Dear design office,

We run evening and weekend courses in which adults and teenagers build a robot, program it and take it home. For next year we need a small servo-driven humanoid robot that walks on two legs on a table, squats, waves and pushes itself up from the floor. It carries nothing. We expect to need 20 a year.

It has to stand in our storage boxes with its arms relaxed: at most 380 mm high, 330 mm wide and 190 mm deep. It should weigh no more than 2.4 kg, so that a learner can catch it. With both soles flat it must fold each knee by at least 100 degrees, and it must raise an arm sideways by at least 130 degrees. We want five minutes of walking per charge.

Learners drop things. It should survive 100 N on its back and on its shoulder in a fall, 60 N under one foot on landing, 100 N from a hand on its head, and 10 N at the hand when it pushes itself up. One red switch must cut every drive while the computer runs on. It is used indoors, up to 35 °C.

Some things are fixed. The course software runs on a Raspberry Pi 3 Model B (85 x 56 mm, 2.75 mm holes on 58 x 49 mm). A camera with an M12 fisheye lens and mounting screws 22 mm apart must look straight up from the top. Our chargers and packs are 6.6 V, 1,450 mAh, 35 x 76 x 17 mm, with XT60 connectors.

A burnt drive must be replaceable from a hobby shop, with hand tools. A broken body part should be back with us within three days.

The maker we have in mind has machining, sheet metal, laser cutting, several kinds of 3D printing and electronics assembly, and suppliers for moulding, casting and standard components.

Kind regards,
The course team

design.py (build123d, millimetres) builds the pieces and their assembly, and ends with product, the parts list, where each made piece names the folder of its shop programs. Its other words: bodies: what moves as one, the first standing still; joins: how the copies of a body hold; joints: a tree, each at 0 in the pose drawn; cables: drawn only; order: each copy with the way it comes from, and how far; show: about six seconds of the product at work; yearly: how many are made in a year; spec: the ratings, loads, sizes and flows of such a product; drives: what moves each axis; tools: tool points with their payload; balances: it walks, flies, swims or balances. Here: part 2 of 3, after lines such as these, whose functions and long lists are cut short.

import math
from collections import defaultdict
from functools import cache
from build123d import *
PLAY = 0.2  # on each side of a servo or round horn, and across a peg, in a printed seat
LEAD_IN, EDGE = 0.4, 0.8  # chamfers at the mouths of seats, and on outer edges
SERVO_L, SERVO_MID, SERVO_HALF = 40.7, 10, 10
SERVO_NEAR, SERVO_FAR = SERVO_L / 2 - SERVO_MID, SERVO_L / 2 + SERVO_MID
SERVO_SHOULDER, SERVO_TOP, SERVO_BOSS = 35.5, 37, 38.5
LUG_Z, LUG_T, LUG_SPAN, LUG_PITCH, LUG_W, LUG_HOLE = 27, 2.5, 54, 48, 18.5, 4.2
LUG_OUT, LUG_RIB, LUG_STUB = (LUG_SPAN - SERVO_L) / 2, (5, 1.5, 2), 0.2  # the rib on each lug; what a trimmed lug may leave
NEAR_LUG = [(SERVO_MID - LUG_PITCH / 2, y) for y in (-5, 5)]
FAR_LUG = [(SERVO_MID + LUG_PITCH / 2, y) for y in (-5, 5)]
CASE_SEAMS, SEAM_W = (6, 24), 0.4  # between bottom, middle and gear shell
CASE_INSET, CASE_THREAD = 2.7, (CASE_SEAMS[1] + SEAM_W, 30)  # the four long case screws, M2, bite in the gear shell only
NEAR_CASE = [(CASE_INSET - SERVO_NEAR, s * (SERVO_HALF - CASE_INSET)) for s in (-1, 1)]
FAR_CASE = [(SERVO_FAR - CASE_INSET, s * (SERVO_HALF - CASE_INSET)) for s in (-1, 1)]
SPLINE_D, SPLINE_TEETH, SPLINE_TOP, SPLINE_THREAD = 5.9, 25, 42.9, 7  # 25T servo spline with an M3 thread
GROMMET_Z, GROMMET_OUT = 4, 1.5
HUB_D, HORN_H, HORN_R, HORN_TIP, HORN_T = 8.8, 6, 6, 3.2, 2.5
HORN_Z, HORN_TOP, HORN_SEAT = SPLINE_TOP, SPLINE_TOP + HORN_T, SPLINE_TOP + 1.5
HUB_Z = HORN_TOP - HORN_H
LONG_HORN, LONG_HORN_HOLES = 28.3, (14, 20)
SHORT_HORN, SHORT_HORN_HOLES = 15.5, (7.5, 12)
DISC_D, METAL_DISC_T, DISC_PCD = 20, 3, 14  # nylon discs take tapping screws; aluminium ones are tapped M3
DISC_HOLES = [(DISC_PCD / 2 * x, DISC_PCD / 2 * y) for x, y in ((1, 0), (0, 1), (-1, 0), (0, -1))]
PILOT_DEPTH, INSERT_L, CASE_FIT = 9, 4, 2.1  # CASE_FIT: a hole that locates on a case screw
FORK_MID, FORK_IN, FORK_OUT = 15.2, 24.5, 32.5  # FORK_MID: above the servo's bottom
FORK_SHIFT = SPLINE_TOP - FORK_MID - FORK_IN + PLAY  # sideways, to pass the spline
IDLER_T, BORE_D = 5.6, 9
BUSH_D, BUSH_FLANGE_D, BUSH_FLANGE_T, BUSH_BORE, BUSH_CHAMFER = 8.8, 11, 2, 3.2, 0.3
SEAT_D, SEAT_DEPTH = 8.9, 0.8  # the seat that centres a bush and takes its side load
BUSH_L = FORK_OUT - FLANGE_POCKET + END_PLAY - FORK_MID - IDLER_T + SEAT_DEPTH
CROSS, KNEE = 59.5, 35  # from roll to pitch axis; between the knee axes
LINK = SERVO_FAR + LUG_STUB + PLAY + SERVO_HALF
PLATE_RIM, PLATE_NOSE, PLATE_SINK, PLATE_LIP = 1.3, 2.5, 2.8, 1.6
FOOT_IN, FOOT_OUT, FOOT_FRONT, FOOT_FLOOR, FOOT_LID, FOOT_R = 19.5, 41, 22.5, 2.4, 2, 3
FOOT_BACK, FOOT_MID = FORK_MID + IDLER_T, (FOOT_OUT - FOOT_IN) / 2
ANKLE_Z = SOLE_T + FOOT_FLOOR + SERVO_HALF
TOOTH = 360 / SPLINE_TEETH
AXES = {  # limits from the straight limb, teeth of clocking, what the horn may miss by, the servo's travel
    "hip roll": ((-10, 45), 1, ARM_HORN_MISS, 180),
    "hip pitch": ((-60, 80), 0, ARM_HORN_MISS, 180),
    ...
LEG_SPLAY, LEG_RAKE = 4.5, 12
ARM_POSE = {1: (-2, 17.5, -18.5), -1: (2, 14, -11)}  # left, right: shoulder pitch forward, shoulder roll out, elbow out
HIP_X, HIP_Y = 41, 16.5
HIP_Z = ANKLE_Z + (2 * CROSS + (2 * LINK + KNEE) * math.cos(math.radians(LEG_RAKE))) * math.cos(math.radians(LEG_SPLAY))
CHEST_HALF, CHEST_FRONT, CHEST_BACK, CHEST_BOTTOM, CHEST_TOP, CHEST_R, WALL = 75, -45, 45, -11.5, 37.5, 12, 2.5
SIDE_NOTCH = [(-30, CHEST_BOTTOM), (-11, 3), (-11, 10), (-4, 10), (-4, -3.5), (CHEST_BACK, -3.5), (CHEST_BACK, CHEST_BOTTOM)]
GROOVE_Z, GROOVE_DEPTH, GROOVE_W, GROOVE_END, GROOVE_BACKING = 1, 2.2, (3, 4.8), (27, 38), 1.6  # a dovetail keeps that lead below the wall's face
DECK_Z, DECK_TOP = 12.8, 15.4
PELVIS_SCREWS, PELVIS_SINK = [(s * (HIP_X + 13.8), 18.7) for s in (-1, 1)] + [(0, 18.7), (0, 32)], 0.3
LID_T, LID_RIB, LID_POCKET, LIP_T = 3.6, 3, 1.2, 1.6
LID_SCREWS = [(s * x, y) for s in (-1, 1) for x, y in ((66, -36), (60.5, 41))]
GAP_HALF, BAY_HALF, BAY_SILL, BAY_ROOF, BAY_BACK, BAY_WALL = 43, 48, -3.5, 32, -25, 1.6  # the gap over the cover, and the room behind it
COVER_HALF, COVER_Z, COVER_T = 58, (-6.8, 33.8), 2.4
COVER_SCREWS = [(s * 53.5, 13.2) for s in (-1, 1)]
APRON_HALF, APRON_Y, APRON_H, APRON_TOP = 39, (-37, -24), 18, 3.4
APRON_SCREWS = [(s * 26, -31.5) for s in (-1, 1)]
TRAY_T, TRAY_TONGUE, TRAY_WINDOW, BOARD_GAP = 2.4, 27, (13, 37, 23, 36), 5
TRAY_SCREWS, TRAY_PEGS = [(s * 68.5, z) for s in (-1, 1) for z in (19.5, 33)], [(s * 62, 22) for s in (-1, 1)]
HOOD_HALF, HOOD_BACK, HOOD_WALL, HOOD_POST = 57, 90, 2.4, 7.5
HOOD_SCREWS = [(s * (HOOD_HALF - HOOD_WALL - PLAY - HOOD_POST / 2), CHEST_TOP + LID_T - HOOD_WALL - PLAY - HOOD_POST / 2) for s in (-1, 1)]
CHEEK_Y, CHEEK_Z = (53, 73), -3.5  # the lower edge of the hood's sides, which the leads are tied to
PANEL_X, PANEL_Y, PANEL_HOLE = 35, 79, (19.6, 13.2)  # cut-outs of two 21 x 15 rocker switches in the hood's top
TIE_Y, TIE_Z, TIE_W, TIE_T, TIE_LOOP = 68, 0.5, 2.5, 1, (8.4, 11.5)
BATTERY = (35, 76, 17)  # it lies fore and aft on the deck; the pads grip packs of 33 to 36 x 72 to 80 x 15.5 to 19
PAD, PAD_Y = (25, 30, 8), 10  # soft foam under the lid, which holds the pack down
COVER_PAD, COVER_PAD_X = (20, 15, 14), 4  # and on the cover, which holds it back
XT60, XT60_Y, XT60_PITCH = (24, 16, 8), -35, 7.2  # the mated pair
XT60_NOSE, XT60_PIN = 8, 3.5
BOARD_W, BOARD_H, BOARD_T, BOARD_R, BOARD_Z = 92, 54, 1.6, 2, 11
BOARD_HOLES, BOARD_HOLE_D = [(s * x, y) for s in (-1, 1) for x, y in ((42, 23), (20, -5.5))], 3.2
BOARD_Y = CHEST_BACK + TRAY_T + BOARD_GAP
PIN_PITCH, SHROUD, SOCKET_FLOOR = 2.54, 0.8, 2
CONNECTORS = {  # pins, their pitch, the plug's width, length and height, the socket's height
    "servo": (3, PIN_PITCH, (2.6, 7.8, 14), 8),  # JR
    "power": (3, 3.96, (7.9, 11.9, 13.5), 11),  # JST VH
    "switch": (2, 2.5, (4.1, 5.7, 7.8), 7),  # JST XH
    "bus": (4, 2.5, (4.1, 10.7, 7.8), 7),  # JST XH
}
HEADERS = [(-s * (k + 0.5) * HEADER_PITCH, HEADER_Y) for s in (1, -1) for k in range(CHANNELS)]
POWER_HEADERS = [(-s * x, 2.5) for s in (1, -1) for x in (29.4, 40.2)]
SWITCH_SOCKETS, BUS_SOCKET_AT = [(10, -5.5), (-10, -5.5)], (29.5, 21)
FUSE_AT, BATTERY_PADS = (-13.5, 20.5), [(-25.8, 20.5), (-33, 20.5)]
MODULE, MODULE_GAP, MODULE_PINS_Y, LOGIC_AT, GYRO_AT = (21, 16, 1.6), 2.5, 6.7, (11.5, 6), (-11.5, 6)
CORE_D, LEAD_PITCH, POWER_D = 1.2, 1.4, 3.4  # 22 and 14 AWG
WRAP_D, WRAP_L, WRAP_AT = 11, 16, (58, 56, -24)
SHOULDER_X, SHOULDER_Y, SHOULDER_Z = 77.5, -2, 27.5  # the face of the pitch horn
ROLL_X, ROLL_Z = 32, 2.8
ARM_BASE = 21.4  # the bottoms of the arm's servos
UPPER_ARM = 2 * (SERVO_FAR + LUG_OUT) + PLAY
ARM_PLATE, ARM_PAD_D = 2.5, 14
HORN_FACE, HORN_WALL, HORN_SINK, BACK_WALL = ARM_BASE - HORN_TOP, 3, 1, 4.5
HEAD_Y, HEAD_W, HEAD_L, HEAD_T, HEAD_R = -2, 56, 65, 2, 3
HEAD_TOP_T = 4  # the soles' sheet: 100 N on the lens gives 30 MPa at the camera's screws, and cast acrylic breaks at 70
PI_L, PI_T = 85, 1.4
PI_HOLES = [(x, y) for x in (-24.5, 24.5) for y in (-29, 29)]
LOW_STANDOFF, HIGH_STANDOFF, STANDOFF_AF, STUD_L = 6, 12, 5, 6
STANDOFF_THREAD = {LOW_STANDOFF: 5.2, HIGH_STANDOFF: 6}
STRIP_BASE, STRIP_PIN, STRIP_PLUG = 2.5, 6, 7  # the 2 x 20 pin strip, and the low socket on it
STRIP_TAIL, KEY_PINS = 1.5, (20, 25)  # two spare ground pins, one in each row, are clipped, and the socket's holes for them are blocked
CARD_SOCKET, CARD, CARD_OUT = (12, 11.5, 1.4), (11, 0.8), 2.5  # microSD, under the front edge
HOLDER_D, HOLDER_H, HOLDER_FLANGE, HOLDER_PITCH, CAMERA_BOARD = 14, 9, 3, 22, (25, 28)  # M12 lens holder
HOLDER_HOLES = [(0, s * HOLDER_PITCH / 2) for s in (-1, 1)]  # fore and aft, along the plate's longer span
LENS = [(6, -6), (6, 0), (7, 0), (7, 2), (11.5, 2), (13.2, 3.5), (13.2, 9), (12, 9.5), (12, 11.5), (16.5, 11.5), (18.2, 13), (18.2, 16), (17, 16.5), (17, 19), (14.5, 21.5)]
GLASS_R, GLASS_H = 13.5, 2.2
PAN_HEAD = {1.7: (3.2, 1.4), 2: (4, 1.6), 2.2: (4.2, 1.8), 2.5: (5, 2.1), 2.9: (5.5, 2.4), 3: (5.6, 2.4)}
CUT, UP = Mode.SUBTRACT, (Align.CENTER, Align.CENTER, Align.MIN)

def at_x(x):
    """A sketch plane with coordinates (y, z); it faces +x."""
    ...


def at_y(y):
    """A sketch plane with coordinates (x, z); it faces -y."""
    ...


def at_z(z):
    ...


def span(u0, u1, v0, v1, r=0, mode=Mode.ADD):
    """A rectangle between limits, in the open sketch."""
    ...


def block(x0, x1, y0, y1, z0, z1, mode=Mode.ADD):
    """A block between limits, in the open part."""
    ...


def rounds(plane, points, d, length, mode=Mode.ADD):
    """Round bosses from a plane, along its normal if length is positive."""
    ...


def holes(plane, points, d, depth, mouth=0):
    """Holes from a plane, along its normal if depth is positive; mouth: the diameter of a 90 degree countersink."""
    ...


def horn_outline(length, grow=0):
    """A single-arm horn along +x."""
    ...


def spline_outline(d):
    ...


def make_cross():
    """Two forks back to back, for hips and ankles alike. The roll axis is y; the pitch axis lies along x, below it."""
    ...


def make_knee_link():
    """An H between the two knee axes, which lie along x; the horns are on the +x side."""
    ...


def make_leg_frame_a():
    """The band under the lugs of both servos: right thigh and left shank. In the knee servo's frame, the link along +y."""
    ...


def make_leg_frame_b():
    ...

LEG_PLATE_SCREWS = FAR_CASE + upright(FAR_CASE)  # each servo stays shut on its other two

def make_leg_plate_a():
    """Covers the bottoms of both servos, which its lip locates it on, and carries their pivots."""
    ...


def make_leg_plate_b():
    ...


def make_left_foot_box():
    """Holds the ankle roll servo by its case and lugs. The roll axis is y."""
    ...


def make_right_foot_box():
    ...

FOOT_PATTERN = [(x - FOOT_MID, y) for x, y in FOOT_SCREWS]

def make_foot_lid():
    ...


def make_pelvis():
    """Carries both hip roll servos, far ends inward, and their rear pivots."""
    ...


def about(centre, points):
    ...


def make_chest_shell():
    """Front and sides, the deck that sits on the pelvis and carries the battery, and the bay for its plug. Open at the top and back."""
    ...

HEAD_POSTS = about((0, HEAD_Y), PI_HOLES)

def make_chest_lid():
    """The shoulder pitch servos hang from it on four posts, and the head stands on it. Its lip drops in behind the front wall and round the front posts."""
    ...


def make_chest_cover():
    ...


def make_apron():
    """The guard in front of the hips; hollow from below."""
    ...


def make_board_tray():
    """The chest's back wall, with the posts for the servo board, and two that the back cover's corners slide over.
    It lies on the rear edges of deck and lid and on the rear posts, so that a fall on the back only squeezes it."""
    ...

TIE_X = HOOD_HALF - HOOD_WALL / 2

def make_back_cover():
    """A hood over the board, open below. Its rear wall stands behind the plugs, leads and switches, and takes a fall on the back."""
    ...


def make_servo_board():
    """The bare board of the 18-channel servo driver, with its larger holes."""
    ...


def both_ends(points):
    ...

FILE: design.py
# ---------------------------------------------------------------- bought parts, their outsides
@cache
def make_servo_case(near_lug=True, far_lug=True, drawn=()):
    """drawn: the case screws that give way to longer ones; the others stay in."""
    with BuildPart() as case:
        with BuildSketch():
            span(-SERVO_NEAR, SERVO_FAR, -SERVO_HALF, SERVO_HALF, 1.5)
        extrude(amount=SERVO_SHOULDER)
        chamfer(case.edges().group_by(Axis.Z)[-1], EDGE)
        for z in CASE_SEAMS:
            with BuildSketch(at_z(z)):
                span(-SERVO_NEAR, SERVO_FAR, -SERVO_HALF, SERVO_HALF)
                span(0.3 - SERVO_NEAR, SERVO_FAR - 0.3, 0.3 - SERVO_HALF, SERVO_HALF - 0.3, 1.2, CUT)
            extrude(amount=SEAM_W, mode=CUT)
        with BuildSketch(at_z(SERVO_SHOULDER)):
            Circle(8.8)
            span(0, SERVO_FAR - 9, -8, 8)
            with Locations((SERVO_FAR - 10, 0)):
                Circle(6.5)
        extrude(amount=SERVO_TOP - SERVO_SHOULDER)
        rounds(at_z(SERVO_TOP), [(0, 0)], 13, SERVO_BOSS - SERVO_TOP)
        for kept, end, way, points in ((near_lug, -SERVO_NEAR, -1, NEAR_LUG), (far_lug, SERVO_FAR, 1, FAR_LUG)):
            with BuildSketch(at_z(LUG_Z)):
                span(end - way * 3, end + way * (LUG_OUT if kept else LUG_STUB), -LUG_W / 2, LUG_W / 2, 1.5)
            extrude(amount=LUG_T)
            if kept:
                with BuildSketch(Plane.XZ):
                    Polygon(*[(end, LUG_Z + LUG_T), (end + way * LUG_RIB[0], LUG_Z + LUG_T), (end, LUG_Z + LUG_T + LUG_RIB[2])][::way], align=None)
                extrude(amount=LUG_RIB[1] / 2, both=True)
                holes(at_z(LUG_Z), points, LUG_HOLE, LUG_T)
        block(-SERVO_NEAR - GROMMET_OUT, -SERVO_NEAR, -3, 3, GROMMET_Z - 1.7, GROMMET_Z + 1.7)
        holes(Plane.XY, NEAR_CASE + FAR_CASE, 3.6, 0.6)
        if drawn:
            holes(Plane.XY, drawn, 2.2, CASE_THREAD[0])
            holes(Plane.XY, drawn, 2, CASE_THREAD[1])
        holes(at_z(SERVO_BOSS), [(0, 0)], 6.1, -5)
        holes(at_z(30.95), [(0, 0)], 15.4, 3.1)
    return case.part


@cache
def make_servo_output():
    with BuildPart() as output:
        rounds(at_z(31), [(0, 0)], 15, 3)
        rounds(at_z(34), [(0, 0)], 6, HUB_Z - PLAY - 34)
        extrude(at_z(HUB_Z - PLAY) * spline_outline(SPLINE_D), amount=SPLINE_TOP - HUB_Z + PLAY)
        holes(at_z(SPLINE_TOP), [(0, 0)], 3, -SPLINE_THREAD)
    return output.part


def horn_hub():
    rounds(at_z(HUB_Z + LEAD_IN), [(0, 0)], HUB_D, HORN_H - LEAD_IN)
    with Locations((0, 0, HUB_Z)):
        Cone(HUB_D / 2 - LEAD_IN, HUB_D / 2, LEAD_IN, align=UP)
    extrude(at_z(HUB_Z) * spline_outline(SPLINE_D + 0.04), amount=SPLINE_TOP - HUB_Z, mode=CUT)
    holes(at_z(SPLINE_TOP), [(0, 0)], 3.2, HORN_T)
    holes(at_z(HORN_SEAT), [(0, 0)], 6, HORN_TOP - HORN_SEAT)


@cache
def make_arm_horn(length, screws):
    with BuildPart() as horn:
        extrude(at_z(HORN_Z) * horn_outline(length), amount=HORN_T)
        horn_hub()
        holes(at_z(HORN_Z), [(r, 0) for r in screws], 1.7, HORN_T)  # the screws pass without play
    return horn.part


@cache
def make_round_horn(thickness, hole):
    with BuildPart() as horn:
        rounds(at_z(HORN_TOP), [(0, 0)], DISC_D, -thickness)
        horn_hub()
        holes(at_z(HORN_TOP), DISC_HOLES, hole, -thickness)
    return horn.part


def cross_recess(top, d):
    for a, b in ((0.5, 0.12), (0.12, 0.5)):
        block(-a * d, a * d, -b * d, b * d, top - 0.3 * d, top, CUT)


@cache
def make_pan_screw(d, length, pointed=False):
    head, high = PAN_HEAD[d]
    tip = (0.1 * d, 0.8 * d) if pointed else (0.38 * d, 0.12 * d)
    with BuildPart() as screw:
        with BuildSketch(Plane.XZ):
            Polygon((0, -length), (tip[0], -length), (d / 2, tip[1] - length), (d / 2, 0), (head / 2, 0), (head / 2, 0.45 * high), (0.44 * head, 0.75 * high), (0.3 * head, high), (0, high), align=None)
        revolve(axis=Axis.Z)
        cross_recess(high, d)
    return screw.part


@cache
def make_countersunk_screw(d, length):
    with BuildPart() as screw:
        with BuildSketch(Plane.XZ):
            Polygon((0, -length), (0.05 * d, -length), (d / 2, 1.2 * d - length), (d / 2, -d / 2), (d, 0), (0, 0), align=None)
        revolve(axis=Axis.Z)
        cross_recess(0, d)
    return screw.part


@cache
def make_insert(d):
    with BuildPart() as insert:
        rounds(Plane.XY, [(0, 0)], d + 1, -INSERT_L)
        holes(Plane.XY, [(0, 0)], d, -INSERT_L)
    return insert.part


@cache
def make_standoff(length):
    with BuildPart() as standoff:
        with BuildSketch():
            RegularPolygon(STANDOFF_AF / 2, 6, major_radius=False, rotation=30)
        extrude(amount=length)
        rounds(Plane.XY, [(0, 0)], 2.5, -STUD_L)
        holes(at_z(length), [(0, 0)], 2.5, -STANDOFF_THREAD[length])
    return standoff.part


PI_FRONT, PI_SIDE = -HEAD_L / 2, HEAD_W / 2
PI_BACK = PI_FRONT + PI_L
STRIP_AT = (PI_HOLES[0][0], 0, PI_T)
STRIP_PINS = {n: ((n % 2 - 0.5) * PIN_PITCH, ((n - 1) // 2 - 9.5) * PIN_PITCH) for n in range(1, 41)}  # pin 1 is at the front of the inner row
LIVE_PINS = [point for n, point in STRIP_PINS.items() if n not in KEY_PINS]


@cache
def make_computer():
    """Raspberry Pi 3 B, origin in the middle of its holes."""
    with BuildPart() as pi:
        with BuildSketch():
            span(-PI_SIDE, PI_SIDE, PI_FRONT, PI_BACK, HEAD_R)
        extrude(amount=PI_T)
        holes(Plane.XY, PI_HOLES, 2.75, PI_T)
        holes(Plane.XY, about(STRIP_AT, STRIP_PINS.values()), 1, PI_T)
    return pi.part


@cache
def make_socket(width, depth, height, mouths=0):
    """A part on the computer's board; it opens toward +y."""
    with BuildPart() as socket:
        Box(width, depth, height, align=UP)
        for k in range(mouths):
            block(0.8 - width / 2, width / 2 - 0.8, -depth / 4, depth / 2, k * height / mouths + 0.7, (k + 1) * height / mouths - 0.7, CUT)
    return socket.part


PI_PARTS = {  # name: width, depth, height, mouths; places (x, y, turn)
    "Network socket": ((16, 21, 13.5, 1), [(17.75, PI_BACK - 8.5, 0)]),
    "USB socket": ((13.5, 17, 15.5, 2), [(-1, PI_BACK - 6.5, 0), (-19, PI_BACK - 6.5, 0)]),
    "HDMI socket": ((15, 11.5, 6.3, 1), [(PI_SIDE - 4.5, PI_FRONT + 32, -90)]),
    "Micro USB socket": ((7.6, 5.6, 2.9, 1), [(PI_SIDE - 1.8, PI_FRONT + 10.6, -90)]),
    "Audio socket": ((7, 14, 6, 1), [(PI_SIDE - 5.5, PI_FRONT + 53.5, -90)]),
    "Ribbon socket": ((22, 3, 5.5, 0), [(0, PI_FRONT + 3.5, 0), (16.5, PI_FRONT + 45, 0)]),
    "Processor": ((14, 14, 1.4, 0), [(-3, PI_FRONT + 27, 0)]),
}


@cache
def make_card_socket():
    """With the end of its card. It hangs from z = 0, its mouth at y = 0."""
    with BuildPart() as socket:
        Box(*CARD_SOCKET, align=(Align.CENTER, Align.MIN, Align.MAX))
        with Locations((0, -CARD_OUT / 2, -CARD_SOCKET[2] / 2)):
            Box(CARD[0], CARD_OUT, CARD[1])
    return socket.part


@cache
def make_pin_strip():
    with BuildPart() as strip:
        Box(2 * PIN_PITCH, 20 * PIN_PITCH, STRIP_BASE, align=UP)
        with BuildSketch(at_z(STRIP_BASE)), Locations(*LIVE_PINS):
            Rectangle(0.64, 0.64)
        extrude(amount=STRIP_PIN)
        with BuildSketch(), Locations(*STRIP_PINS.values()):
            Rectangle(0.64, 0.64)
        extrude(amount=-PI_T - STRIP_TAIL)
    return strip.part


@cache
def make_computer_plug():
    """Two standoffs stop it from going on a pin off, and a blocked hole in each row from going on turned or a row over. Its wires leave at the outer side."""
    with BuildPart() as plug:
        Box(2 * PIN_PITCH, 20 * PIN_PITCH, STRIP_PLUG, align=UP)
        with BuildSketch(), Locations(*LIVE_PINS):
            Rectangle(0.62, 0.62)
        extrude(amount=STRIP_PIN + 0.3, mode=CUT)
    return plug.part


@cache
def make_camera():
    """Camera board with its M12 holder; z = 0 is the face of the holder's flange."""
    with BuildPart() as camera:
        with Locations((0, 0, -HOLDER_FLANGE - 1)):
            Box(*CAMERA_BOARD, 1, align=UP)
        with BuildSketch():
            Rectangle(16, 16)
            SlotCenterToCenter(HOLDER_PITCH, 5, rotation=90)
        extrude(amount=-HOLDER_FLANGE)
        rounds(Plane.XY, [(0, 0)], HOLDER_D, HOLDER_H)
        holes(at_z(HOLDER_H), [(0, 0)], 12, -HOLDER_H)
        holes(Plane.XY, HOLDER_HOLES, 2, -HOLDER_FLANGE - 1)
    return camera.part


@cache
def make_lens():
    with BuildPart() as lens:
        with BuildSketch(Plane.XZ):
            Polygon((0, LENS[0][1]), *LENS, (0, LENS[-1][1]), align=None)
        revolve(axis=Axis.Z)
    return lens.part


@cache
def make_lens_glass():
    with BuildPart() as glass:
        with BuildSketch(Plane.XZ):
            with BuildLine():
                RadiusArc((GLASS_R, 0), (0, GLASS_H), -(GLASS_R**2 + GLASS_H**2) / (2 * GLASS_H))
                Polyline((0, GLASS_H), (0, 0), (GLASS_R, 0))
            make_face()
        revolve(axis=Axis.Z)
    return glass.part


@cache
def make_battery():
    with BuildPart() as battery:
        Box(*BATTERY, align=UP)
        fillet(battery.edges(), 2.5)
    return battery.part


@cache
def make_pad(size):
    with BuildPart() as pad:
        Box(*size)
    return pad.part


def xt60_outline(inset=0):
    with BuildSketch() as outline:
        span(inset - XT60[1] / 2, XT60[1] / 2 - inset, inset, XT60[2] - inset)
        chamfer(outline.vertices().group_by(Axis.X)[0], 2.4 - inset / 2)
    return outline.sketch


XT60_POLES = [(s * XT60_PITCH / 2, XT60[2] / 2) for s in (-1, 1)]


@cache
def make_battery_plug():
    """The half on the board's leads: two pins in a shroud. x = 0 is the middle of the mated pair."""
    mouth = at_x(-XT60_NOSE / 2)
    with BuildPart() as plug:
        extrude(mouth * xt60_outline(), amount=(XT60[0] + XT60_NOSE) / 2)
        extrude(mouth * xt60_outline(SHROUD), amount=XT60_NOSE, mode=CUT)
        rounds(at_x(XT60_NOSE / 2), XT60_POLES, XT60_PIN, 1 - XT60_NOSE)
    return plug.part


@cache
def make_battery_socket():
    """The half on the battery's leads."""
    shoulder = at_x(-XT60_NOSE / 2)
    with BuildPart() as socket:
        extrude(shoulder * xt60_outline(), amount=(XT60_NOSE - XT60[0]) / 2)
        extrude(shoulder * xt60_outline(SHROUD + 0.1), amount=XT60_NOSE)
        holes(at_x(XT60_NOSE / 2), XT60_POLES, XT60_PIN, -XT60_NOSE)
    return socket.part


@cache
def make_module(pins, chip, high):
    """A small board that stands on its row of pins."""
    with BuildPart() as module:
        with Locations((0, MODULE_PINS_Y)):
            Box(pins * PIN_PITCH, PIN_PITCH, MODULE_GAP, align=UP)
        with Locations((0, 0, MODULE_GAP)):
            Box(*MODULE, align=UP)
        with Locations((0, -1, MODULE_GAP + MODULE[2])):
            Box(chip, chip, high, align=UP)
    return module.part


SWITCH_TAB = (3.5, -17.1)


@cache
def make_switch():
    """A snap-in rocker switch; the panel's face is z = 0."""
    with BuildPart() as unit:
        block(-9.5, 9.5, -6.35, 6.35, -11, 0)
        block(-10.5, 10.5, -7.5, 7.5, 0, 2)
        for s in (-1, 1):
            block(s * SWITCH_TAB[0] - 0.4, s * SWITCH_TAB[0] + 0.4, -2.4, 2.4, SWITCH_TAB[1], -11)
        with BuildSketch(Plane.XZ):
            for s in (-1, 1):  # barbs behind the panel
                Polygon(*[(s * 9.5, -7), (s * 10.4, -HOOD_WALL), (s * 9.5, -HOOD_WALL)][::s], align=None)
            Polygon((-8.3, 2), (8.3, 2), (8.3, 5.1), (0, 3.3), (-8.3, 3.1), align=None)
        extrude(amount=5, both=True)
    return unit.part


@cache
def make_fuse_holder():
    """With its mini blade fuse."""
    with BuildPart() as holder:
        Box(16, 6.7, 7.4, align=UP)
        Box(11, 3.8, 16, align=UP)
    return holder.part


def plug_outline(kind, grow=0):
    """Two bevelled corners key a plug in its socket."""
    width, length, _ = CONNECTORS[kind][2]
    with BuildSketch() as outline:
        Rectangle(width + 2 * grow, length + 2 * grow)
        chamfer(outline.vertices().group_by(Axis.X)[-1], width / 4)
    return outline.sketch


def contacts(kind):
    pins, pitch = CONNECTORS[kind][:2]
    return [(0, (k - (pins - 1) / 2) * pitch) for k in range(pins)]


@cache
def make_header(kind):
    (width, length, _), high = CONNECTORS[kind][2:]
    with BuildPart() as header:
        Box(width + 2 * SHROUD, length + 2 * SHROUD, high, align=UP)
        extrude(at_z(SOCKET_FLOOR) * plug_outline(kind, 0.1), amount=high, mode=CUT)
        rounds(at_z(SOCKET_FLOOR), contacts(kind), 0.8, high - SOCKET_FLOOR - 0.5)
    return header.part


@cache
def make_plug(kind):
    (_, _, high), socket = CONNECTORS[kind][2:]
    with BuildPart() as plug:
        extrude(plug_outline(kind), amount=high)
        holes(Plane.XY, contacts(kind), 0.8, socket - SOCKET_FLOOR)
    return plug.part


@cache
def make_cable_wrap():
    with BuildPart() as wrap:
        Cylinder(WRAP_D / 2, WRAP_L)
        Cylinder(WRAP_D / 2 - 0.8, WRAP_L, mode=CUT)
    return wrap.part


@cache
def make_cable_tie():
    """Drawn tight through a slot in the hood's side and round the nine leads under it; the slot's lower edge is z = 0."""
    half, deep = TIE_LOOP[0] / 2, TIE_LOOP[1]
    with BuildPart() as tie:
        with BuildSketch(Plane.XZ):
            span(-half - TIE_T, half + TIE_T, -deep - TIE_T, TIE_T, TIE_T)
            span(-half, half, -deep, 0, mode=CUT)
        extrude(amount=TIE_W / 2, both=True)
        block(-2.2, 2.2, -2.3, 2.3, -deep - 3.5, -deep)
    return tie.part


# ---------------------------------------------------------------- where each copy sits, and in which order it goes in
PLACES, BODIES = defaultdict(list), defaultdict(list, torso=[])
JOINTS, DRIVES, JOINS, SERVOS, FRAMES = [], [], [], {}, {}
SIDES = {1: "left", -1: "right"}
X, Y, Z = (1, 0, 0), (0, 1, 0), (0, 0, 1)
# At 6 V; peak is the stall torque, rated is half of it. One leg asks about 1 N m of its hip roll, and a push-up 1.6 N m of each shoulder pitch,
# so these four are a stronger kind in the same case. In a hard landing the knees and ankles give way, and the brackets bear it
DRIVE, STRONG_DRIVE = {"rated": 0.49, "peak": 0.98, "speed": 428}, {"rated": 1.17, "peak": 2.35, "speed": 400}


def frame(base, origin, z, x):
    return base * Location(Plane(origin, x_dir=x, z_dir=z))


def spot(base, point=(0, 0, 0)):
    return [round(v, 3) for v in (base * Pos(*point)).position]


def way(base, direction):
    return [round(v, 5) for v in (base * Pos(*direction)).position - base.position]


def put(piece, body, place):
    PLACES[piece].append(place)
    BODIES[body].append(name := f"{piece}-{len(PLACES[piece])}")
    return name


def step(copies, base, direction=Z, travel=40):
    return {"put": copies, "from": way(base, direction), "travel": travel}


def fit(piece, body, place, direction=Z, travel=40):
    return step([put(piece, body, place)], place, direction, travel)


def screws(piece, body, face, points, travel=20):
    """Screws whose heads bear on a face."""
    return step([put(piece, body, face * Pos(*p)) for p in points], face, Z, travel)


def under(base, z):
    """The face at z that looks down; points on it have their y reversed."""
    return base * Pos(0, 0, z) * Rot(180, 0, 0)


def inserts(piece, body, host, face, points):
    made = screws(piece, body, face, points, 8)
    JOINS.extend([copy, host, "press"] for copy in made["put"])
    return made


def servo(joint, case, body, driven, place, toward, direction):
    """A servo whose case is on body and whose output is on driven, clocked as AXES says; toward: where its horn points."""
    output = Location(Plane(place.position, x_dir=toward, z_dir=way(place, Z)))
    pair = [put(case, body, place), put(f"{case} output", driven, output)]
    SERVOS[joint] = {"body": body, "driven": driven, "case": place, "output": output}
    DRIVES.append({"joint": joint, "by": pair, "brake": False} | (STRONG_DRIVE if case in ("Hip servo", "Shoulder servo") else DRIVE))
    return step(pair, place, direction, 45)

def hinge(name, on, moves, place, axis, posed=0, after=None):
    """posed: the angle as drawn, from the straight limb; after: the arm that is raised out of the way first."""
    limits, teeth, miss, travel = AXES[name.split(" ", 1)[1]]
    centre = posed + teeth * TOOTH
    assert max(abs(v - centre) for v in limits) + miss < travel / 2, f"{name} runs past its servo's travel"
    joint = {"name": name, "type": "hinge", "on": on, "moves": moves, "at": spot(place), "axis": way(place, axis), "range": [v - posed for v in limits]}
    JOINTS.append(joint | ({"after": {f"{after} shoulder roll": 70}} if after else {}))


def pivot(joint):
    """The bush and its screw, opposite the output."""
    body, face = SERVOS[joint]["body"], under(SERVOS[joint]["case"], SEAT_DEPTH - IDLER_T)
    return [fit("Pivot bush", body, face, Z, 15), fit("Pivot screw", body, face * Pos(0, 0, BUSH_L + BUSH_FLANGE_T), Z, 18)]


def centre_screw(joint):
    return fit("Centre screw", SERVOS[joint]["driven"], SERVOS[joint]["output"] * Pos(0, 0, HORN_SEAT), Z, 12)


def fork_joint(joint, copy, has_fork, outward, horn="Long horn", radii=LONG_HORN_HOLES):
    """A fork and a servo slide together and shift onto the spline; then horn and bush go in from outside."""
    driven, output = SERVOS[joint]["driven"], SERVOS[joint]["output"]
    path = [way(output, (0, 0, FORK_SHIFT if has_fork else -FORK_SHIFT)), [round(45 * v, 3) for v in outward]]
    pressed = fit(horn, driven, output, Z, 15)
    fork = next(c for c in BODIES[driven] if c.startswith(("Cross", "Knee link")))
    JOINS.append([*pressed["put"], fork, "press"])
    return [{"put": [copy], "path": path}, pressed, centre_screw(joint),
            screws("Horn screw", driven, output * Pos(0, 0, HORN_TOP), [(r, 0) for r in radii], 10), *pivot(joint)]


def round_horn(joint, horn="Round horn"):
    return fit(horn, SERVOS[joint]["driven"], SERVOS[joint]["output"], Z, 12)


def disc_screws(joint, screw="Disc screw", wall=HORN_WALL):
    return [screws(screw, SERVOS[joint]["driven"], SERVOS[joint]["output"] * Pos(0, 0, HORN_TOP + wall), DISC_HOLES, 12), centre_screw(joint)]


def lug_screws(joint, points):
    return screws("Tapping screw", SERVOS[joint]["body"], SERVOS[joint]["case"] * Pos(0, 0, LUG_Z + LUG_T), points, 15)


def leg_link(body, place, hand, knee, knee_link, knee_toward, end, cross, end_toward):
    """A thigh or shank. place: its knee servo's frame; hand: the way the link runs along y."""
    kind, other = "A" if hand > 0 else "B", place * Pos(0, hand * LINK, 0) * Rot(0, 0, -90 * hand)
    steps = [fit(f"Leg frame {kind}", body, place),
             servo(end, "Upright servo", body, cross, other, end_toward, (0, -hand, 0)), lug_screws(end, NEAR_LUG),
             servo(knee, "Knee servo", body, knee_link, place, knee_toward, (0, -hand, 0)), lug_screws(knee, FAR_LUG),
             plate := fit(f"Leg plate {kind}", body, place, (0, 0, -1))]
    return steps + [inserts("Pivot insert", body, plate["put"][0], under(place, SEAT_DEPTH - IDLER_T), [(0, 0), (0, -hand * LINK)]),
                    screws("Case screw", body, under(place, PLATE_SINK - IDLER_T), [(x, -hand * y) for x, y in LEG_PLATE_SCREWS], 35)]


TORSO = Pos(0, 0, HIP_Z)


def hip_frame(s):
    return TORSO * Pos(s * HIP_X, HIP_Y, 0) * Rot(0, -s * LEG_SPLAY, 0)


def leg(s):
    side, out, forward, down = SIDES[s], (s, 0, 0), (0, -1, 0), (0, 0, -1)
    hip, thigh, knee, shank, ankle, foot = (f"{side} {n}" for n in ("hip", "thigh", "knee", "shank", "ankle", "foot"))
    roll, pitch, upper, lower, nod, tilt = (f"{side} {n}" for n in ("hip roll", "hip pitch", "upper knee", "lower knee", "ankle pitch", "ankle roll"))
    at_hip = hip_frame(s)
    at_thigh = at_hip * Pos(0, 0, -CROSS) * Rot(-LEG_RAKE, 0, 0)
    at_upper, at_lower = at_thigh * Pos(0, 0, -LINK), at_thigh * Pos(0, 0, -LINK - KNEE)
    at_nod = at_lower * Pos(0, 0, -LINK) * Rot(LEG_RAKE, 0, 0)
    at_ankle = at_nod * Pos(0, 0, -CROSS)
    at_foot = at_ankle * Rot(0, s * LEG_SPLAY, 0)
    FRAMES.update({hip: at_hip, thigh: at_upper, knee: at_upper, shank: at_lower, ankle: at_ankle, foot: at_foot})
    hinge(roll, "torso", hip, at_hip, (0, -s, 0), LEG_SPLAY, after=side)
    hinge(pitch, hip, thigh, at_thigh, (-1, 0, 0), LEG_RAKE)
    hinge(upper, thigh, knee, at_upper, X)
    hinge(lower, knee, shank, at_lower, X)
    hinge(nod, shank, ankle, at_nod, (-1, 0, 0), -LEG_RAKE)
    hinge(tilt, ankle, foot, at_ankle, (0, -s, 0), -LEG_SPLAY)

    base = (-s * FORK_MID, 0, 0)
    steps = leg_link(thigh, frame(at_upper, base, out, forward), -s, upper, knee, way(at_upper, down), pitch, hip, way(at_hip, Z))
    steps += fork_joint(pitch, put("Cross", hip, at_hip), True, way(at_hip, Z))
    link = put("Knee link", knee, at_upper * Pos(0, 0, -KNEE / 2) * Rot(0, 90 - 90 * s, 0))
    steps += fork_joint(upper, link, True, way(at_upper, down), "Short horn", SHORT_HORN_HOLES)
    steps += [{"group": shank, "steps": leg_link(shank, frame(at_lower, base, out, forward), s, lower, knee, way(at_lower, Z), nod, ankle, way(at_nod, down))}]
    steps += fork_joint(lower, f"@{shank}", False, way(at_lower, down), "Short horn", SHORT_HORN_HOLES)
    steps += fork_joint(nod, put("Cross", ankle, at_ankle * Rot(0, 180, 0)), True, way(at_nod, down))

    case, middle = frame(at_foot, (0, FORK_MID, 0), forward, out), at_foot * Pos(s * FOOT_MID, 0, 0)
    box = fit(f"{side.title()} foot box", foot, at_foot)
    steps += [{"group": foot, "steps": [
        box, inserts("Pivot insert", foot, box["put"][0], under(case, SEAT_DEPTH - IDLER_T), [(0, 0)]),
        servo(tilt, "Servo", foot, ankle, case, way(at_ankle, Z), (0, s, 0)),
        fit("Foot lid", foot, middle * Pos(0, 0, SERVO_HALF)), screws("Foot lid screw", foot, middle * Pos(0, 0, SERVO_HALF + FOOT_LID), FOOT_PATTERN),
        fit("Sole", foot, middle * Pos(0, 0, -ANKLE_Z), down), screws("Countersunk screw", foot, under(middle, 0.2 - ANKLE_Z), [(x, -y) for x, y in FOOT_PATTERN])]}]
    steps += fork_joint(tilt, f"@{foot}", False, way(at_ankle, down))
    return [{"group": f"{side} leg", "steps": steps}, *fork_joint(roll, f"@{side} leg", True, way(at_hip, down))]


def shoulder_frame(s):
    return TORSO * Pos(s * SHOULDER_X, SHOULDER_Y, SHOULDER_Z) * Rot(-ARM_POSE[s][0], 0, 0)


def arm(s):
    side, forward, down = SIDES[s], (0, -1, 0), (0, 0, -1)
    shoulder, upper, forearm, pitch, roll, elbow = (f"{side} {n}" for n in ("shoulder", "upper arm", "forearm", "shoulder pitch", "shoulder roll", "elbow"))
    at_shoulder = shoulder_frame(s)
    at_upper = at_shoulder * Pos(s * ROLL_X, 0, ROLL_Z) * Rot(0, -s * ARM_POSE[s][1], 0)
    at_elbow = at_upper * Pos(0, 0, -UPPER_ARM) * Rot(0, -s * ARM_POSE[s][2], 0)
    FRAMES.update({shoulder: at_shoulder, upper: at_upper, forearm: at_elbow})
    hinge(pitch, "torso", shoulder, at_shoulder, (-1, 0, 0), ARM_POSE[s][0])
    hinge(roll, shoulder, upper, at_upper, (0, -s, 0), ARM_POSE[s][1])
    hinge(elbow, upper, forearm, at_elbow, (0, -s, 0), ARM_POSE[s][2], after=side)

    high = frame(at_upper, (0, ARM_BASE, 0), forward, down)
    low = high * Pos(UPPER_ARM, 0, 0) * Rot(0, 0, 180)
    steps = [round_horn(pitch, "Metal horn"), fit(f"{side.title()} shoulder", shoulder, at_shoulder, (s, 0, 0)), *disc_screws(pitch, "Shoulder screw", BACK_WALL)]
    plate = fit("Upper arm", upper, high)
    steps += [{"group": f"{side} arm", "steps": [
        plate, inserts("Pivot insert", upper, plate["put"][0], under(high, SEAT_DEPTH - IDLER_T), both_ends([(0, 0)])),
        servo(roll, "Arm servo", upper, shoulder, high, way(at_shoulder, Z), Z), lug_screws(roll, FAR_LUG),
        servo(elbow, "Arm servo", upper, forearm, low, way(at_elbow, Z), Z), lug_screws(elbow, FAR_LUG),
        screws("Case screw", upper, under(high, -ARM_PLATE), both_ends(NEAR_CASE), 35), round_horn(roll), round_horn(elbow),
        fit(f"{side.title()} forearm", forearm, at_elbow, down), *disc_screws(elbow), *pivot(elbow)]}]
    return steps + [step([f"@{side} arm"], at_shoulder, down), *disc_screws(roll), *pivot(roll)]


def level(z):
    return TORSO * Pos(0, 0, z)


def ahead(y):
    """A face of the torso that looks forward, with coordinates (x, z)."""
    return TORSO * Location(at_y(y))


def behind(y):
    """A face of the torso that looks back, with coordinates (-x, z)."""
    return frame(TORSO, (0, y, 0), Y, (-1, 0, 0))


def hips():
    steps = [fit("Pelvis", "torso", TORSO), inserts("Pivot insert", "torso", "Pelvis-1", behind(HIP_Y + FORK_MID + IDLER_T - SEAT_DEPTH), [(-HIP_X, 0), (HIP_X, 0)])]
    for s, side in SIDES.items():
        case = frame(TORSO, (s * HIP_X, HIP_Y + FORK_MID, 0), (0, -1, 0), (-s, 0, 0))
        steps += [servo(f"{side} hip roll", "Hip servo", "torso", f"{side} hip", case, way(hip_frame(s), (0, 0, -1)), (0, s, 0)),
                  lug_screws(f"{side} hip roll", NEAR_LUG + FAR_LUG)]
    return steps


def chest():
    shell = [fit("Chest shell", "torso", TORSO), inserts("Cover insert", "torso", "Chest shell-1", ahead(CHEST_FRONT), COVER_SCREWS), fit("Apron", "torso", TORSO, (0, 0, -1)),
             screws("Tapping screw", "torso", under(TORSO, CHEST_BOTTOM - APRON_TOP), [(x, -y) for x, y in APRON_SCREWS], 28)]
    steps = [{"group": "chest", "steps": shell}, step(["@chest"], TORSO, Z, 60), screws("Countersunk screw", "torso", level(DECK_TOP - PELVIS_SINK), PELVIS_SCREWS, 40)]
    lid = [fit("Chest lid", "torso", TORSO), inserts("Head insert", "torso", "Chest lid-1", level(CHEST_TOP + LID_T), HEAD_POSTS),
           fit("Battery pad", "torso", TORSO * Pos(0, PAD_Y, CHEST_TOP + LID_POCKET - PAD[2] / 2), (0, 0, -1))]
    for s, side in SIDES.items():
        case = frame(TORSO, (s * (SHOULDER_X - HORN_TOP), SHOULDER_Y, SHOULDER_Z), (s, 0, 0), Y)
        lid += [servo(f"{side} shoulder pitch", "Shoulder servo", "torso", f"{side} shoulder", case, way(shoulder_frame(s), Z), (0, -s, 0)), lug_screws(f"{side} shoulder pitch", NEAR_LUG + FAR_LUG)]
    return steps + [{"group": "lid", "steps": lid}, step(["@lid"], TORSO), screws("Countersunk screw", "torso", level(CHEST_TOP + LID_T), LID_SCREWS)]


HEAD = level(CHEST_TOP + LID_T) * Pos(0, HEAD_Y, 0)
PI = HEAD * Pos(0, 0, HEAD_T + LOW_STANDOFF)
HEAD_TOP = PI * Pos(0, 0, PI_T + HIGH_STANDOFF)


def head():
    computer = [put("Computer", "torso", PI)] + [put(name, "torso", PI * Pos(x, y, PI_T) * Rot(0, 0, turn)) for name, (_, places) in PI_PARTS.items() for x, y, turn in places]
    computer += [put("Pin strip", "torso", PI * Pos(*STRIP_AT)), put("Card socket", "torso", PI * Pos(0, PI_FRONT))]
    lens = HEAD_TOP * Pos(0, 0, HOLDER_H)
    JOINS.extend([copy, computer[0], "solder"] for copy in computer[1:])  # as bought
    JOINS.append(["Computer plug-1", "Pin strip-1", "press"])  # pushed on by hand and held by its contact springs
    JOINS.append(["Lens glass-1", "Lens-1", "glue"])  # fixed in its barrel as bought
    return [fit("Head base", "torso", HEAD), screws("Low standoff", "torso", HEAD * Pos(0, 0, HEAD_T), PI_HOLES), step(computer, PI),
            screws("High standoff", "torso", PI * Pos(0, 0, PI_T), PI_HOLES), fit("Computer plug", "torso", PI * Pos(*STRIP_AT) * Pos(0, 0, STRIP_BASE)),
            {"group": "camera", "steps": [fit("Head top", "torso", HEAD_TOP), fit("Camera", "torso", HEAD_TOP, (0, 0, -1)), screws("Camera screw", "torso", HEAD_TOP * Pos(0, 0, HEAD_TOP_T), HOLDER_HOLES)]},
            step(["@camera"], HEAD_TOP), screws("Head screw", "torso", HEAD_TOP * Pos(0, 0, HEAD_TOP_T), PI_HOLES),
            step([put("Lens", "torso", lens), put("Lens glass", "torso", lens * Pos(0, 0, LENS[-1][1]))], lens)]


BOARD = behind(BOARD_Y) * Pos(0, BOARD_Z, 0)
SOCKETS = {  # kind: the socket's and the plug's piece, their places on the board, and their turn
    "servo": ("Pin header", "Servo plug", HEADERS, 0),
    "power": ("Power header", "Power plug", POWER_HEADERS, 0),
    "bus": ("Bus socket", "Bus plug", [BUS_SOCKET_AT], 90),
    "switch": ("Switch socket", "Switch plug", SWITCH_SOCKETS, 90),
}


def electrics():
    face, panel = BOARD * Pos(0, 0, BOARD_T), level(CHEST_TOP + LID_T)
    board, plugs = [fit("Servo board", "torso", BOARD)], {}
    for kind, (socket, plug, points, turn) in SOCKETS.items():
        places = [face * Pos(*p) * Rot(0, 0, turn) for p in points]
        board.append(step([put(socket, "torso", p) for p in places], face, Z, 20))
        plugs[kind] = step([put(plug, "torso", p * Pos(0, 0, SOCKET_FLOOR)) for p in places], face, Z, 12)
        JOINS.extend([*pair, "press"] for pair in zip(plugs[kind]["put"], board[-1]["put"]))  # pushed on by hand and held by their contact springs
    board += [fit(name, "torso", face * Pos(*at)) for name, at in (("Fuse holder", FUSE_AT), ("Logic regulator", LOGIC_AT), ("Gyro", GYRO_AT))]
    JOINS.extend([copy, "Servo board-1", "solder"] for part in board[1:] for copy in part["put"])
    cover = [fit("Chest cover", "torso", TORSO), fit("Cover pad", "torso", TORSO * Pos(COVER_PAD_X, CHEST_FRONT + COVER_PAD[1] / 2, DECK_TOP + BATTERY[2] / 2), Y)]
    bay, lane = TORSO * Pos(0, XT60_Y, BAY_SILL), (TRAY_WINDOW[0] + 1.5 + XT60_NOSE / 2, (TRAY_WINDOW[2] + TRAY_WINDOW[3] - XT60[2]) / 2 - BAY_SILL)
    JOINS.append(["Battery socket-1", "Battery plug-1", "press"])  # pushed on by hand and held by its split pins
    steps = [fit("Board tray", "torso", TORSO, Y), screws("Tapping screw", "torso", behind(CHEST_BACK + TRAY_T), TRAY_SCREWS),
             {"put": [put("Battery plug", "torso", bay)], "path": [[0, 1, 0], [0, 0, lane[1]], [lane[0], 0, 0], [0, 140, 0]]},  # ahead of the board, on its leads
             {"group": "board", "steps": board}, step(["@board"], BOARD), screws("Board screw", "torso", face, BOARD_HOLES),
             plugs["servo"], plugs["power"], plugs["bus"],
             fit("Back cover", "torso", TORSO, Y, 50), screws("Tapping screw", "torso", behind(HOOD_BACK), HOOD_SCREWS),
             fit("Switch", "torso", panel * Pos(-PANEL_X, PANEL_Y)), fit("Stop switch", "torso", panel * Pos(PANEL_X, PANEL_Y)), plugs["switch"],
             fit("Battery", "torso", TORSO * Pos(0, CHEST_BACK - BATTERY[1] / 2, DECK_TOP), (0, -1, 0), 95),
             {"put": [put("Battery socket", "torso", bay)], "path": [[-XT60_NOSE - 1, 0, 0], [0, -40, 0]]},
             {"group": "cover", "steps": cover}, step(["@cover"], TORSO, (0, -1, 0)), screws("Cover screw", "torso", ahead(CHEST_FRONT - COVER_T), COVER_SCREWS)]
    ties = [put("Cable tie", "torso", TORSO * Pos(s * TIE_X, TIE_Y, TIE_Z)) for s in SIDES]
    steps += [{"put": ties, "in_place": "tied"}, {"put": [put("Cable wrap", "torso", TORSO * Pos(*WRAP_AT))], "in_place": "wound"}]
    JOINS.extend([tie, "Back cover-1", "tie"] for tie in ties)
    JOINS.extend([["Switch-1", "Back cover-1", "snap"], ["Stop switch-1", "Back cover-1", "snap"], ["Battery pad-1", "Chest lid-1", "glue"], ["Cover pad-1", "Chest cover-1", "glue"]])
    return steps


ORDER = hips() + leg(1) + leg(-1) + chest() + arm(1) + arm(-1) + head() + electrics()


# ---------------------------------------------------------------- cables
# Rails
#   Battery, 6.6 V (7.2 full), 43 A lasting and 87 A in bursts: XT60 plug (30 A, 60 A peak) - 14 AWG wire - pads J19 and J20 of the servo board.
#   Servos, about 6 V under load, 25 A: fuse F19 - transistors Q1 and Q2 - plane - a resettable fuse for each lead, F1 to F18 - its socket.
#     An MG996R takes 0.9 A moving and 2.5 A stalled (3 A plug); its fuse holds 1.1 A (0.43 N m) for good and is sure to open at 1.95 A.
#     A strong servo takes 1.5 A and 4.2 A (10 A plug); its fuse holds 2 A (1.1 N m) and is sure to open at 3.5 A.
#     From a pack at 6.0 V a stall still draws 2.2 or 3.8 A, so a jammed servo is cut off in about 10 or 20 s, less than 10 K warmer.
#     The fuses pass the peak torque for seconds; the hardest 2 s of a step ask 0.9 A rms of a knee or ankle, and 0.8 A of a hip roll.
#     All 18 moving take 19 A, and empty the pack in 4 minutes; a walk takes about 10 A, which is 7 minutes.
#     All 18 stalled sag the pack to 5.1 V at 42 A, which F19 passes for a start and U6 cuts after 0.3 s.
#   Logic, 2 A: resettable fuse F20, ahead of F19 - power switch (J22) - transistor Q4 - step-up/step-down regulator (J24), 5 V 3 A - J21 - the computer's pins 4 and 6;
#     and from Q4 too U3, 3.3 V 250 mA, for U1, U2, U4, U6 and the gyro.
#   Keep-alive, 3.3 V, 20 uA: power switch - U7 - U5, which works Q4. Nothing else lies ahead of Q4.
# Servo latch: U6 holds Q1 and Q2 on only while the rail behind them is over 5.3 V, so a rail that has dropped stays off, as it is at switch-on.
#   Only a rising edge from the computer (U1's output 10) starts it, once the pulses are set; a falling edge stops it. The computer runs on through an overload.
# Stop: the stop switch (J23) lies in the gate line of Q1 and Q2. It cuts every drive and drops the servo latch, so closing it restarts nothing.
# Battery watch: U4 reads the pack and the servo rail; at 6.0 V at rest the computer flashes D2, sits the robot down and halts.
#   U5 holds Q4 on only while the rail behind it is over 5.2 V, and lets go in 2 to 3 s. All is then dead, the pulses are forgotten, and the last 20 mAh
#   of the pack last six weeks. It starts again only when the power switch has been off for 3 s.
# Drives: each servo holds its motor, H-bridge and potentiometer, and has one 22 AWG three-wire lead to its socket, cut or lengthened to suit.
#   U1 gives the pulses for the left side, U2 for the right: J1 to J14 in the order of CHANNEL_ORDER from the board's middle, J15 to J18 in that of POWER_ORDER.
# Sensors: gyro on the board (J25); I2C from J21 to the computer's pins 3 and 5; camera by its ribbon. There are no brakes or fans.
# Each switch has two wires soldered and sleeved on the bench, and their plug passes through its cut-out.
CHANNEL_ORDER = ("shoulder roll", "elbow", "ankle roll", "ankle pitch", "lower knee", "upper knee", "hip pitch")
POWER_ORDER = ("hip roll", "shoulder pitch")
TIED = (("hip pitch", "upper knee", "lower knee", "ankle pitch", "ankle roll"), ("hip roll", "shoulder pitch", "elbow", "shoulder roll"))  # the two stacks in a tie, from the top
BROWN, RED, ORANGE, YELLOW, BLUE, BLACK = "#4a2418 plastic", "#c0281e plastic", "#e8801c plastic", "#d8c020 plastic", "#2850b0 plastic", "black plastic"
BACK, FORTH, LEFT, RIGHT, DOWN = Y, (0, -1, 0), X, (-1, 0, 0), (0, 0, -1)
SERVO_CORES = (ORANGE, RED, BROWN)  # on pins 1 to 3 of J1 to J18: pulse, 6 V, ground
BUS_CORES = {BLUE: 3, YELLOW: 5, BLACK: 6, RED: 4}  # on pins 1 to 4 of J21: SDA, SCL, ground, 5 V; each with its pin on the computer
PIN_RUN = {"servo": DOWN, "power": Z, "bus": LEFT}  # the way that each kind of socket counts from its pin 1
FRAMES["torso"] = TORSO
CABLES = []


def via(body, point, direction, across=None, s=1):
    """A point of a cable in its body's frame, the way it runs there and the way a ribbon lies; s = -1 mirrors it to the right side."""
    flip = lambda v: (s * v[0], *v[1:])
    return body, spot(FRAMES[body], flip(point)), way(FRAMES[body], flip(direction)), across and way(FRAMES[body], flip(across))


def ribbon(d, finishes, points, last_pitch=None, starts=None):
    """Cores side by side, which twist as little as they can between the points that say how they lie.
    They follow each other the way that the last point says; starts: a first point for each, where they fan out."""
    rows, side = [], Vector(0.6, 0.1, 0.8)
    for k, (body, point, direction, across) in enumerate(points):
        run = Vector(direction).normalized()
        if rows and (axis := rows[-1][2].cross(run)).length > 1e-6:
            side = side.rotate(Axis((0, 0, 0), axis), rows[-1][2].get_angle(run))
        if across:
            side = Vector(across) * math.copysign(1, side.dot(Vector(across)))
        side = (side - run * side.dot(run)).normalized()
        rows.append((body, Vector(point), run, side * (last_pitch if last_pitch and k == len(points) - 1 else d)))
    for k, finish in enumerate(finishes):
        shift = (k - (len(finishes) - 1) / 2) * math.copysign(1, side.dot(Vector(points[-1][3] or Z)))
        through = [[body, [round(v, 2) for v in point + side * shift], [round(v, 3) for v in run]] for body, point, run, side in rows]
        CABLES.append({"d": d, "finish": finish, "through": ([list(starts[k][:3])] if starts else []) + through})


def cable(d, finishes, *points):
    ribbon(d, finishes, [via("torso", *p) for p in points])


def plug_top(kind, at):
    """Where the wires enter the plug at that place on the board."""
    return -at[0], BOARD_Y + BOARD_T + SOCKET_FLOOR + CONNECTORS[kind][2][2], BOARD_Z + at[1]


def servo_lead(s, joint, *points):
    """Pulse, 6 V and ground: from the servo's grommet, by points given for the left side, through the tie on the back cover into its plug."""
    unit, outer = SERVOS[f"{SIDES[s]} {joint}"], joint in TIED[1]
    start = unit["body"], spot(unit["case"], (-SERVO_NEAR - GROMMET_OUT, 0, GROMMET_Z)), way(unit["case"], RIGHT), way(unit["case"], Y)
    middle = [via(body if body == "torso" else f"{SIDES[s]} {body}", *rest, s=s) for body, *rest in points]
    x, z = TIE_X + (2 if outer else -2), CHEEK_Z - 0.9 - LEAD_PITCH * TIED[outer].index(joint)
    ends = [((x, TIE_Y - TIE_W, z), BACK, X), ((x, TIE_Y + TIE_W, z), BACK, X)]
    if joint in POWER_ORDER:
        kind, k = "power", POWER_ORDER.index(joint)
        plug = plug_top(kind, POWER_HEADERS[k])
        ends += [((HOOD_HALF - 6, 84 - 2 * k, 0), (-0.4, 0, 1)), ((plug[0] + 6, 82 - 4 * k, plug[2] - 1), RIGHT, Z)]
    else:
        kind, k = "servo", CHANNEL_ORDER.index(joint)
        plug = plug_top(kind, HEADERS[k])
        ends += [((x, 84 - LEAD_PITCH * k, plug[2]), RIGHT, Z) for x in (TIE_X - 12, plug[0] + 6)]
    ribbon(CORE_D, SERVO_CORES, [start, *middle, *(via("torso", *p, s=s) for p in ends), via("torso", plug, FORTH, PIN_RUN[kind], s)], CONNECTORS[kind][1])


def bundle(k):
    """The k-th leg lead's way up through the bundle behind the hip."""
    x, y, z = WRAP_AT[0], WRAP_AT[1] + LEAD_PITCH * (2 - k), WRAP_AT[2]
    return [("torso", (x, y, z - WRAP_L / 2), Z, X), ("torso", (x, y, z + WRAP_L / 2), Z, X)]


GROOVE_X = CHEST_HALF - GROOVE_DEPTH + CORE_D / 2 + 0.1
for s in SIDES:
    servo_lead(s, "ankle roll", ("foot", (-FOOT_IN, FORK_MID - GROMMET_Z, 0), RIGHT, Z), ("foot", (-27, 16, 10), (-0.1, 0.4, 1)), ("shank", (-24, 24, -40), (0, 0.2, 1)),
               ("knee", (-22, 30, -25), (0.1, 0.2, 1)), ("thigh", (-20, 44, 15), (0, 0.5, 1)), ("torso", (22, 72, -50), (0.3, 1, 0)), ("torso", (44, 76, -60), (1, -0.5, 0)), *bundle(0))
    servo_lead(s, "ankle pitch", ("shank", (-11, 7, -LINK - 18), BACK), ("shank", (-16, 36, -48), (-0.2, 1, 0.5)), ("knee", (-26, 92, -44), (0, 0.3, 1)),
               ("thigh", (-4, 66, 20), (0.4, -0.3, 1)), *bundle(1))
    servo_lead(s, "lower knee", ("shank", (6, 44, -8), (1, 0.8, -0.1)), ("knee", (35, 46, 10), (0, 0, 1)), *bundle(2))
    servo_lead(s, "upper knee", ("thigh", (-14, 50, -6), (-0.1, 1, 0)), ("thigh", (-10, 76, 8), (0.4, 0, 1)), *bundle(3))
    servo_lead(s, "hip pitch", ("thigh", (-11, 7, LINK + 18), BACK), ("thigh", (-2, 26, LINK), (0.7, 0.6, -0.5)), *bundle(4))
    servo_lead(s, "hip roll", ("torso", (63, 38, -1), BACK), ("torso", (62, 52, -3), (-0.2, 1, -0.2), X))
    servo_lead(s, "shoulder pitch", ("torso", (44, -25, 26), LEFT, Z), ("torso", (63, -24, 15), (0.2, 0.3, -1)), ("torso", (67, -14, 3), (0.6, 1, -0.4)),
               ("torso", (GROOVE_X, SIDE_NOTCH[3][0], GROOVE_Z), BACK, Z), ("torso", (GROOVE_X, GROOVE_END[0], GROOVE_Z), BACK, Z),
               ("torso", (76.5, 38, -4), (0.1, 1, -0.6)), ("torso", (70, 54, -7), (-1, 0.6, 0.1)))
    servo_lead(s, "elbow", ("forearm", (-8, 18, -17.5), (-1, 0, -0.1), Y), ("forearm", (-22, 16, -25), (-0.3, 0, -1), Y), ("forearm", (-24, 27, -41), BACK),
               ("forearm", (-15, 42, -24), (0.4, 0.1, 1)), ("upper arm", (0, 42, -38), Z), ("shoulder", (30, 62, 0), (-0.3, 1, 0)), ("torso", (88, 72, 10), (-0.6, -0.4, -1)),
               ("torso", (70, 56, -8.5), (-1, 0, 0)))
    servo_lead(s, "shoulder roll", ("shoulder", (24, 10, 26), (-1, -0.5, 0.1)), ("shoulder", (13, 20, 24), (0, 1, -0.1)), ("shoulder", (18, 48, 14), (0.5, 1, -0.4)),
               ("torso", (104, 78, 28), (0, 1, -0.6)), ("torso", (88, 80, 6), (-0.7, -0.7, -1)), ("torso", (70, 58, -10.5), (-1, -0.1, 0)))

# The plug lies in the bay between two loops, which let it be drawn out and parted in the hand.
BATTERY_END, XT60_Z = CHEST_BACK - BATTERY[1], BAY_SILL + XT60[2] / 2
for finish, k, pad in ((RED, -1, BATTERY_PADS[0]), (BLACK, 1, BATTERY_PADS[1])):
    pole, z = XT60_Y - k * XT60_PITCH / 2, DECK_TOP + BATTERY[2] / 2 + 2 * k
    cable(POWER_D, [finish], ((-12, BATTERY_END, z), FORTH), ((-23, -41.5, z), RIGHT), ((-38 - 2 * k, pole, 12), DOWN), ((-26, pole, XT60_Z), LEFT), ((-XT60[0] / 2, pole, XT60_Z), LEFT))
    cable(POWER_D, [finish], ((XT60[0] / 2, pole, XT60_Z), LEFT), ((29, pole, XT60_Z), LEFT), ((41 + 2 * k, -37 - 2 * k, 12), Z), ((27, -22, z + 3), BACK), ((27, 24, z + 3), BACK),
          ((-pad[0], CHEST_BACK, BOARD_Z + pad[1]), BACK), ((-pad[0], BOARD_Y, BOARD_Z + pad[1]), BACK))
for s, socket in zip((-1, 1), SWITCH_SOCKETS):
    x, y, z = plug_top("switch", socket)
    for k in (-1, 1):
        cable(CORE_D, [RED], ((s * PANEL_X + k * SWITCH_TAB[0], PANEL_Y, CHEST_TOP + LID_T + SWITCH_TAB[1]), DOWN), ((s * 24, PANEL_Y + 4, 18 - s * k), (-s, 0, -0.1)),
              ((x + k * 1.25, PANEL_Y - 2, z + 2), (0, -1, -0.6)), ((x + k * 1.25, y, z), FORTH))
PI_TOP, BUS_PLUG = CHEST_TOP + LID_T + HEAD_T + LOW_STANDOFF + PI_T, plug_top("bus", BUS_SOCKET_AT)
# Each core leaves the computer's plug beside its own pin, those of the inner row above those of the outer
BUS_STARTS = [via("torso", (STRIP_AT[0] - PIN_PITCH, HEAD_Y + STRIP_PINS[pin][1], PI_TOP + STRIP_BASE + STRIP_PLUG / 2 + LEAD_PITCH * (pin % 2)), RIGHT) for pin in BUS_CORES.values()]
ribbon(CORE_D, list(BUS_CORES), [via("torso", *p) for p in (
    ((-35, -12, PI_TOP + 4), (0, 1, -0.3), Z), ((-35, 22, PI_TOP - 2), (0, 1, -0.15)), ((-35, 42, PI_TOP - 5), (0.2, 1, 0), X),
    ((BUS_PLUG[0], 60, CHEST_TOP + LID_T), (0, 1, -0.5), X), ((BUS_PLUG[0], 70.5, 35), DOWN, X), (BUS_PLUG, FORTH, PIN_RUN["bus"]))], CONNECTORS["bus"][1], BUS_STARTS)
# The camera's ribbon, 16 wide and 80 long, leaves its front edge and is folded twice at 45 degrees to reach its socket; it is drawn by its thickness
RIBBON_Z, (RIBBON_X, RIBBON_Y, _) = PI_TOP + HIGH_STANDOFF - HOLDER_FLANGE - 1.7, PI_PARTS["Ribbon socket"][1][1]
CAMERA_FRONT = HEAD_Y - CAMERA_BOARD[1] / 2
cable(0.3, ["white plastic"], ((0, CAMERA_FRONT, RIBBON_Z + 1.2), FORTH), ((RIBBON_X / 2, CAMERA_FRONT - 9, RIBBON_Z + 0.6), LEFT), ((RIBBON_X, CAMERA_FRONT, RIBBON_Z), BACK),
      ((RIBBON_X, HEAD_Y + RIBBON_Y - 1.8, RIBBON_Z), BACK), ((RIBBON_X, HEAD_Y + RIBBON_Y, PI_TOP + PI_PARTS["Ribbon socket"][0][2]), DOWN))


def leg_pose(out=0, bend=0, swing=0, heel=0):
    """The leg leans out, bends at both knees and swings forward, with its sole level; heel: the body tilts out over that foot."""
    return {"hip roll": out, "hip pitch": bend + swing, "upper knee": bend, "lower knee": bend, "ankle pitch": bend - swing, "ankle roll": heel - out}


def arm_pose(forward=0, out=0, elbow=0):
    return {"shoulder pitch": forward, "shoulder roll": out, "elbow": elbow}


def pose(seconds, legs=((), ()), arms=((), ())):
    limbs = [leg_pose(*leg) | arm_pose(*arm) for leg, arm in zip(legs, arms)]
    return {"move": {f"{side} {name}": angle for side, angles in zip(SIDES.values(), limbs) for name, angle in angles.items()}, "seconds": seconds}


LEAN = 14  # brings the centre of mass over one sole, with that side's arm held out
OVER_RIGHT, OVER_LEFT = ((-20, 15, 0), (20, 75, 15)), ((20, 75, 15), (-20, 15, 0))
SHOW = [
    pose(0.9, [(0, 45, 0)] * 2, [(80, 5, -25)] * 2),  # squat
    pose(1.0, [(LEAN, 25, -1), (-LEAN, 37, 0)], OVER_RIGHT),  # weight onto the right foot
    pose(0.5, [(8, 50, 8), (-LEAN, 37, -2, 4)], OVER_RIGHT),  # lift the left
    pose(0.5, [(LEAN, 20, 8), (-LEAN, 41, -8)], OVER_RIGHT),  # set it down ahead
    pose(1.1, [(-LEAN, 30, 2), (LEAN, 20, -15)], OVER_LEFT),  # weight onto it
    pose(0.5, [(-LEAN, 37, 0, 4), (8, 50, -2)], OVER_LEFT),  # lift the right
    pose(0.5, [(-LEAN, 37, 0), (LEAN, 25, -1)], OVER_LEFT),  # set it down beside the left
    pose(0.8, [(0, 30, 0)] * 2, [(), (0, 100, 70)]),  # back to the middle, and wave
    pose(0.4, arms=[(), (0, 100, 10)]),
    pose(0.6),
]

if __name__ == "__main__":
    def copies(name, piece):
        return [place * piece for place in PLACES[name]]

    assembly = Compound(children=[
        *copies("Pelvis", make_pelvis()),  # Pelvis
        *copies("Chest shell", make_chest_shell()),  # Chest shell
        *copies("Chest lid", make_chest_lid()),  # Chest lid
        *copies("Chest cover", make_chest_cover()),  # Chest cover
        *copies("Apron", make_apron()),  # Apron

        *copies("Board tray", make_board_tray()),  # Board tray
        *copies("Back cover", make_back_cover()),  # Back cover
        *copies("Servo board", make_servo_board()),  # Servo board
        *copies("Cross", make_cross()),  # Cross
        *copies("Leg frame A", make_leg_frame_a()),  # Leg frame A
        *copies("Leg frame B", make_leg_frame_b()),  # Leg frame B
        *copies("Leg plate A", make_leg_plate_a()),  # Leg plate A
        *copies("Leg plate B", make_leg_plate_b()),  # Leg plate B
        *copies("Knee link", make_knee_link()),  # Knee link
        *copies("Left foot box", make_left_foot_box()),  # Left foot box
        *copies("Right foot box", make_right_foot_box()),  # Right foot box
        *copies("Foot lid", make_foot_lid()),  # Foot lid
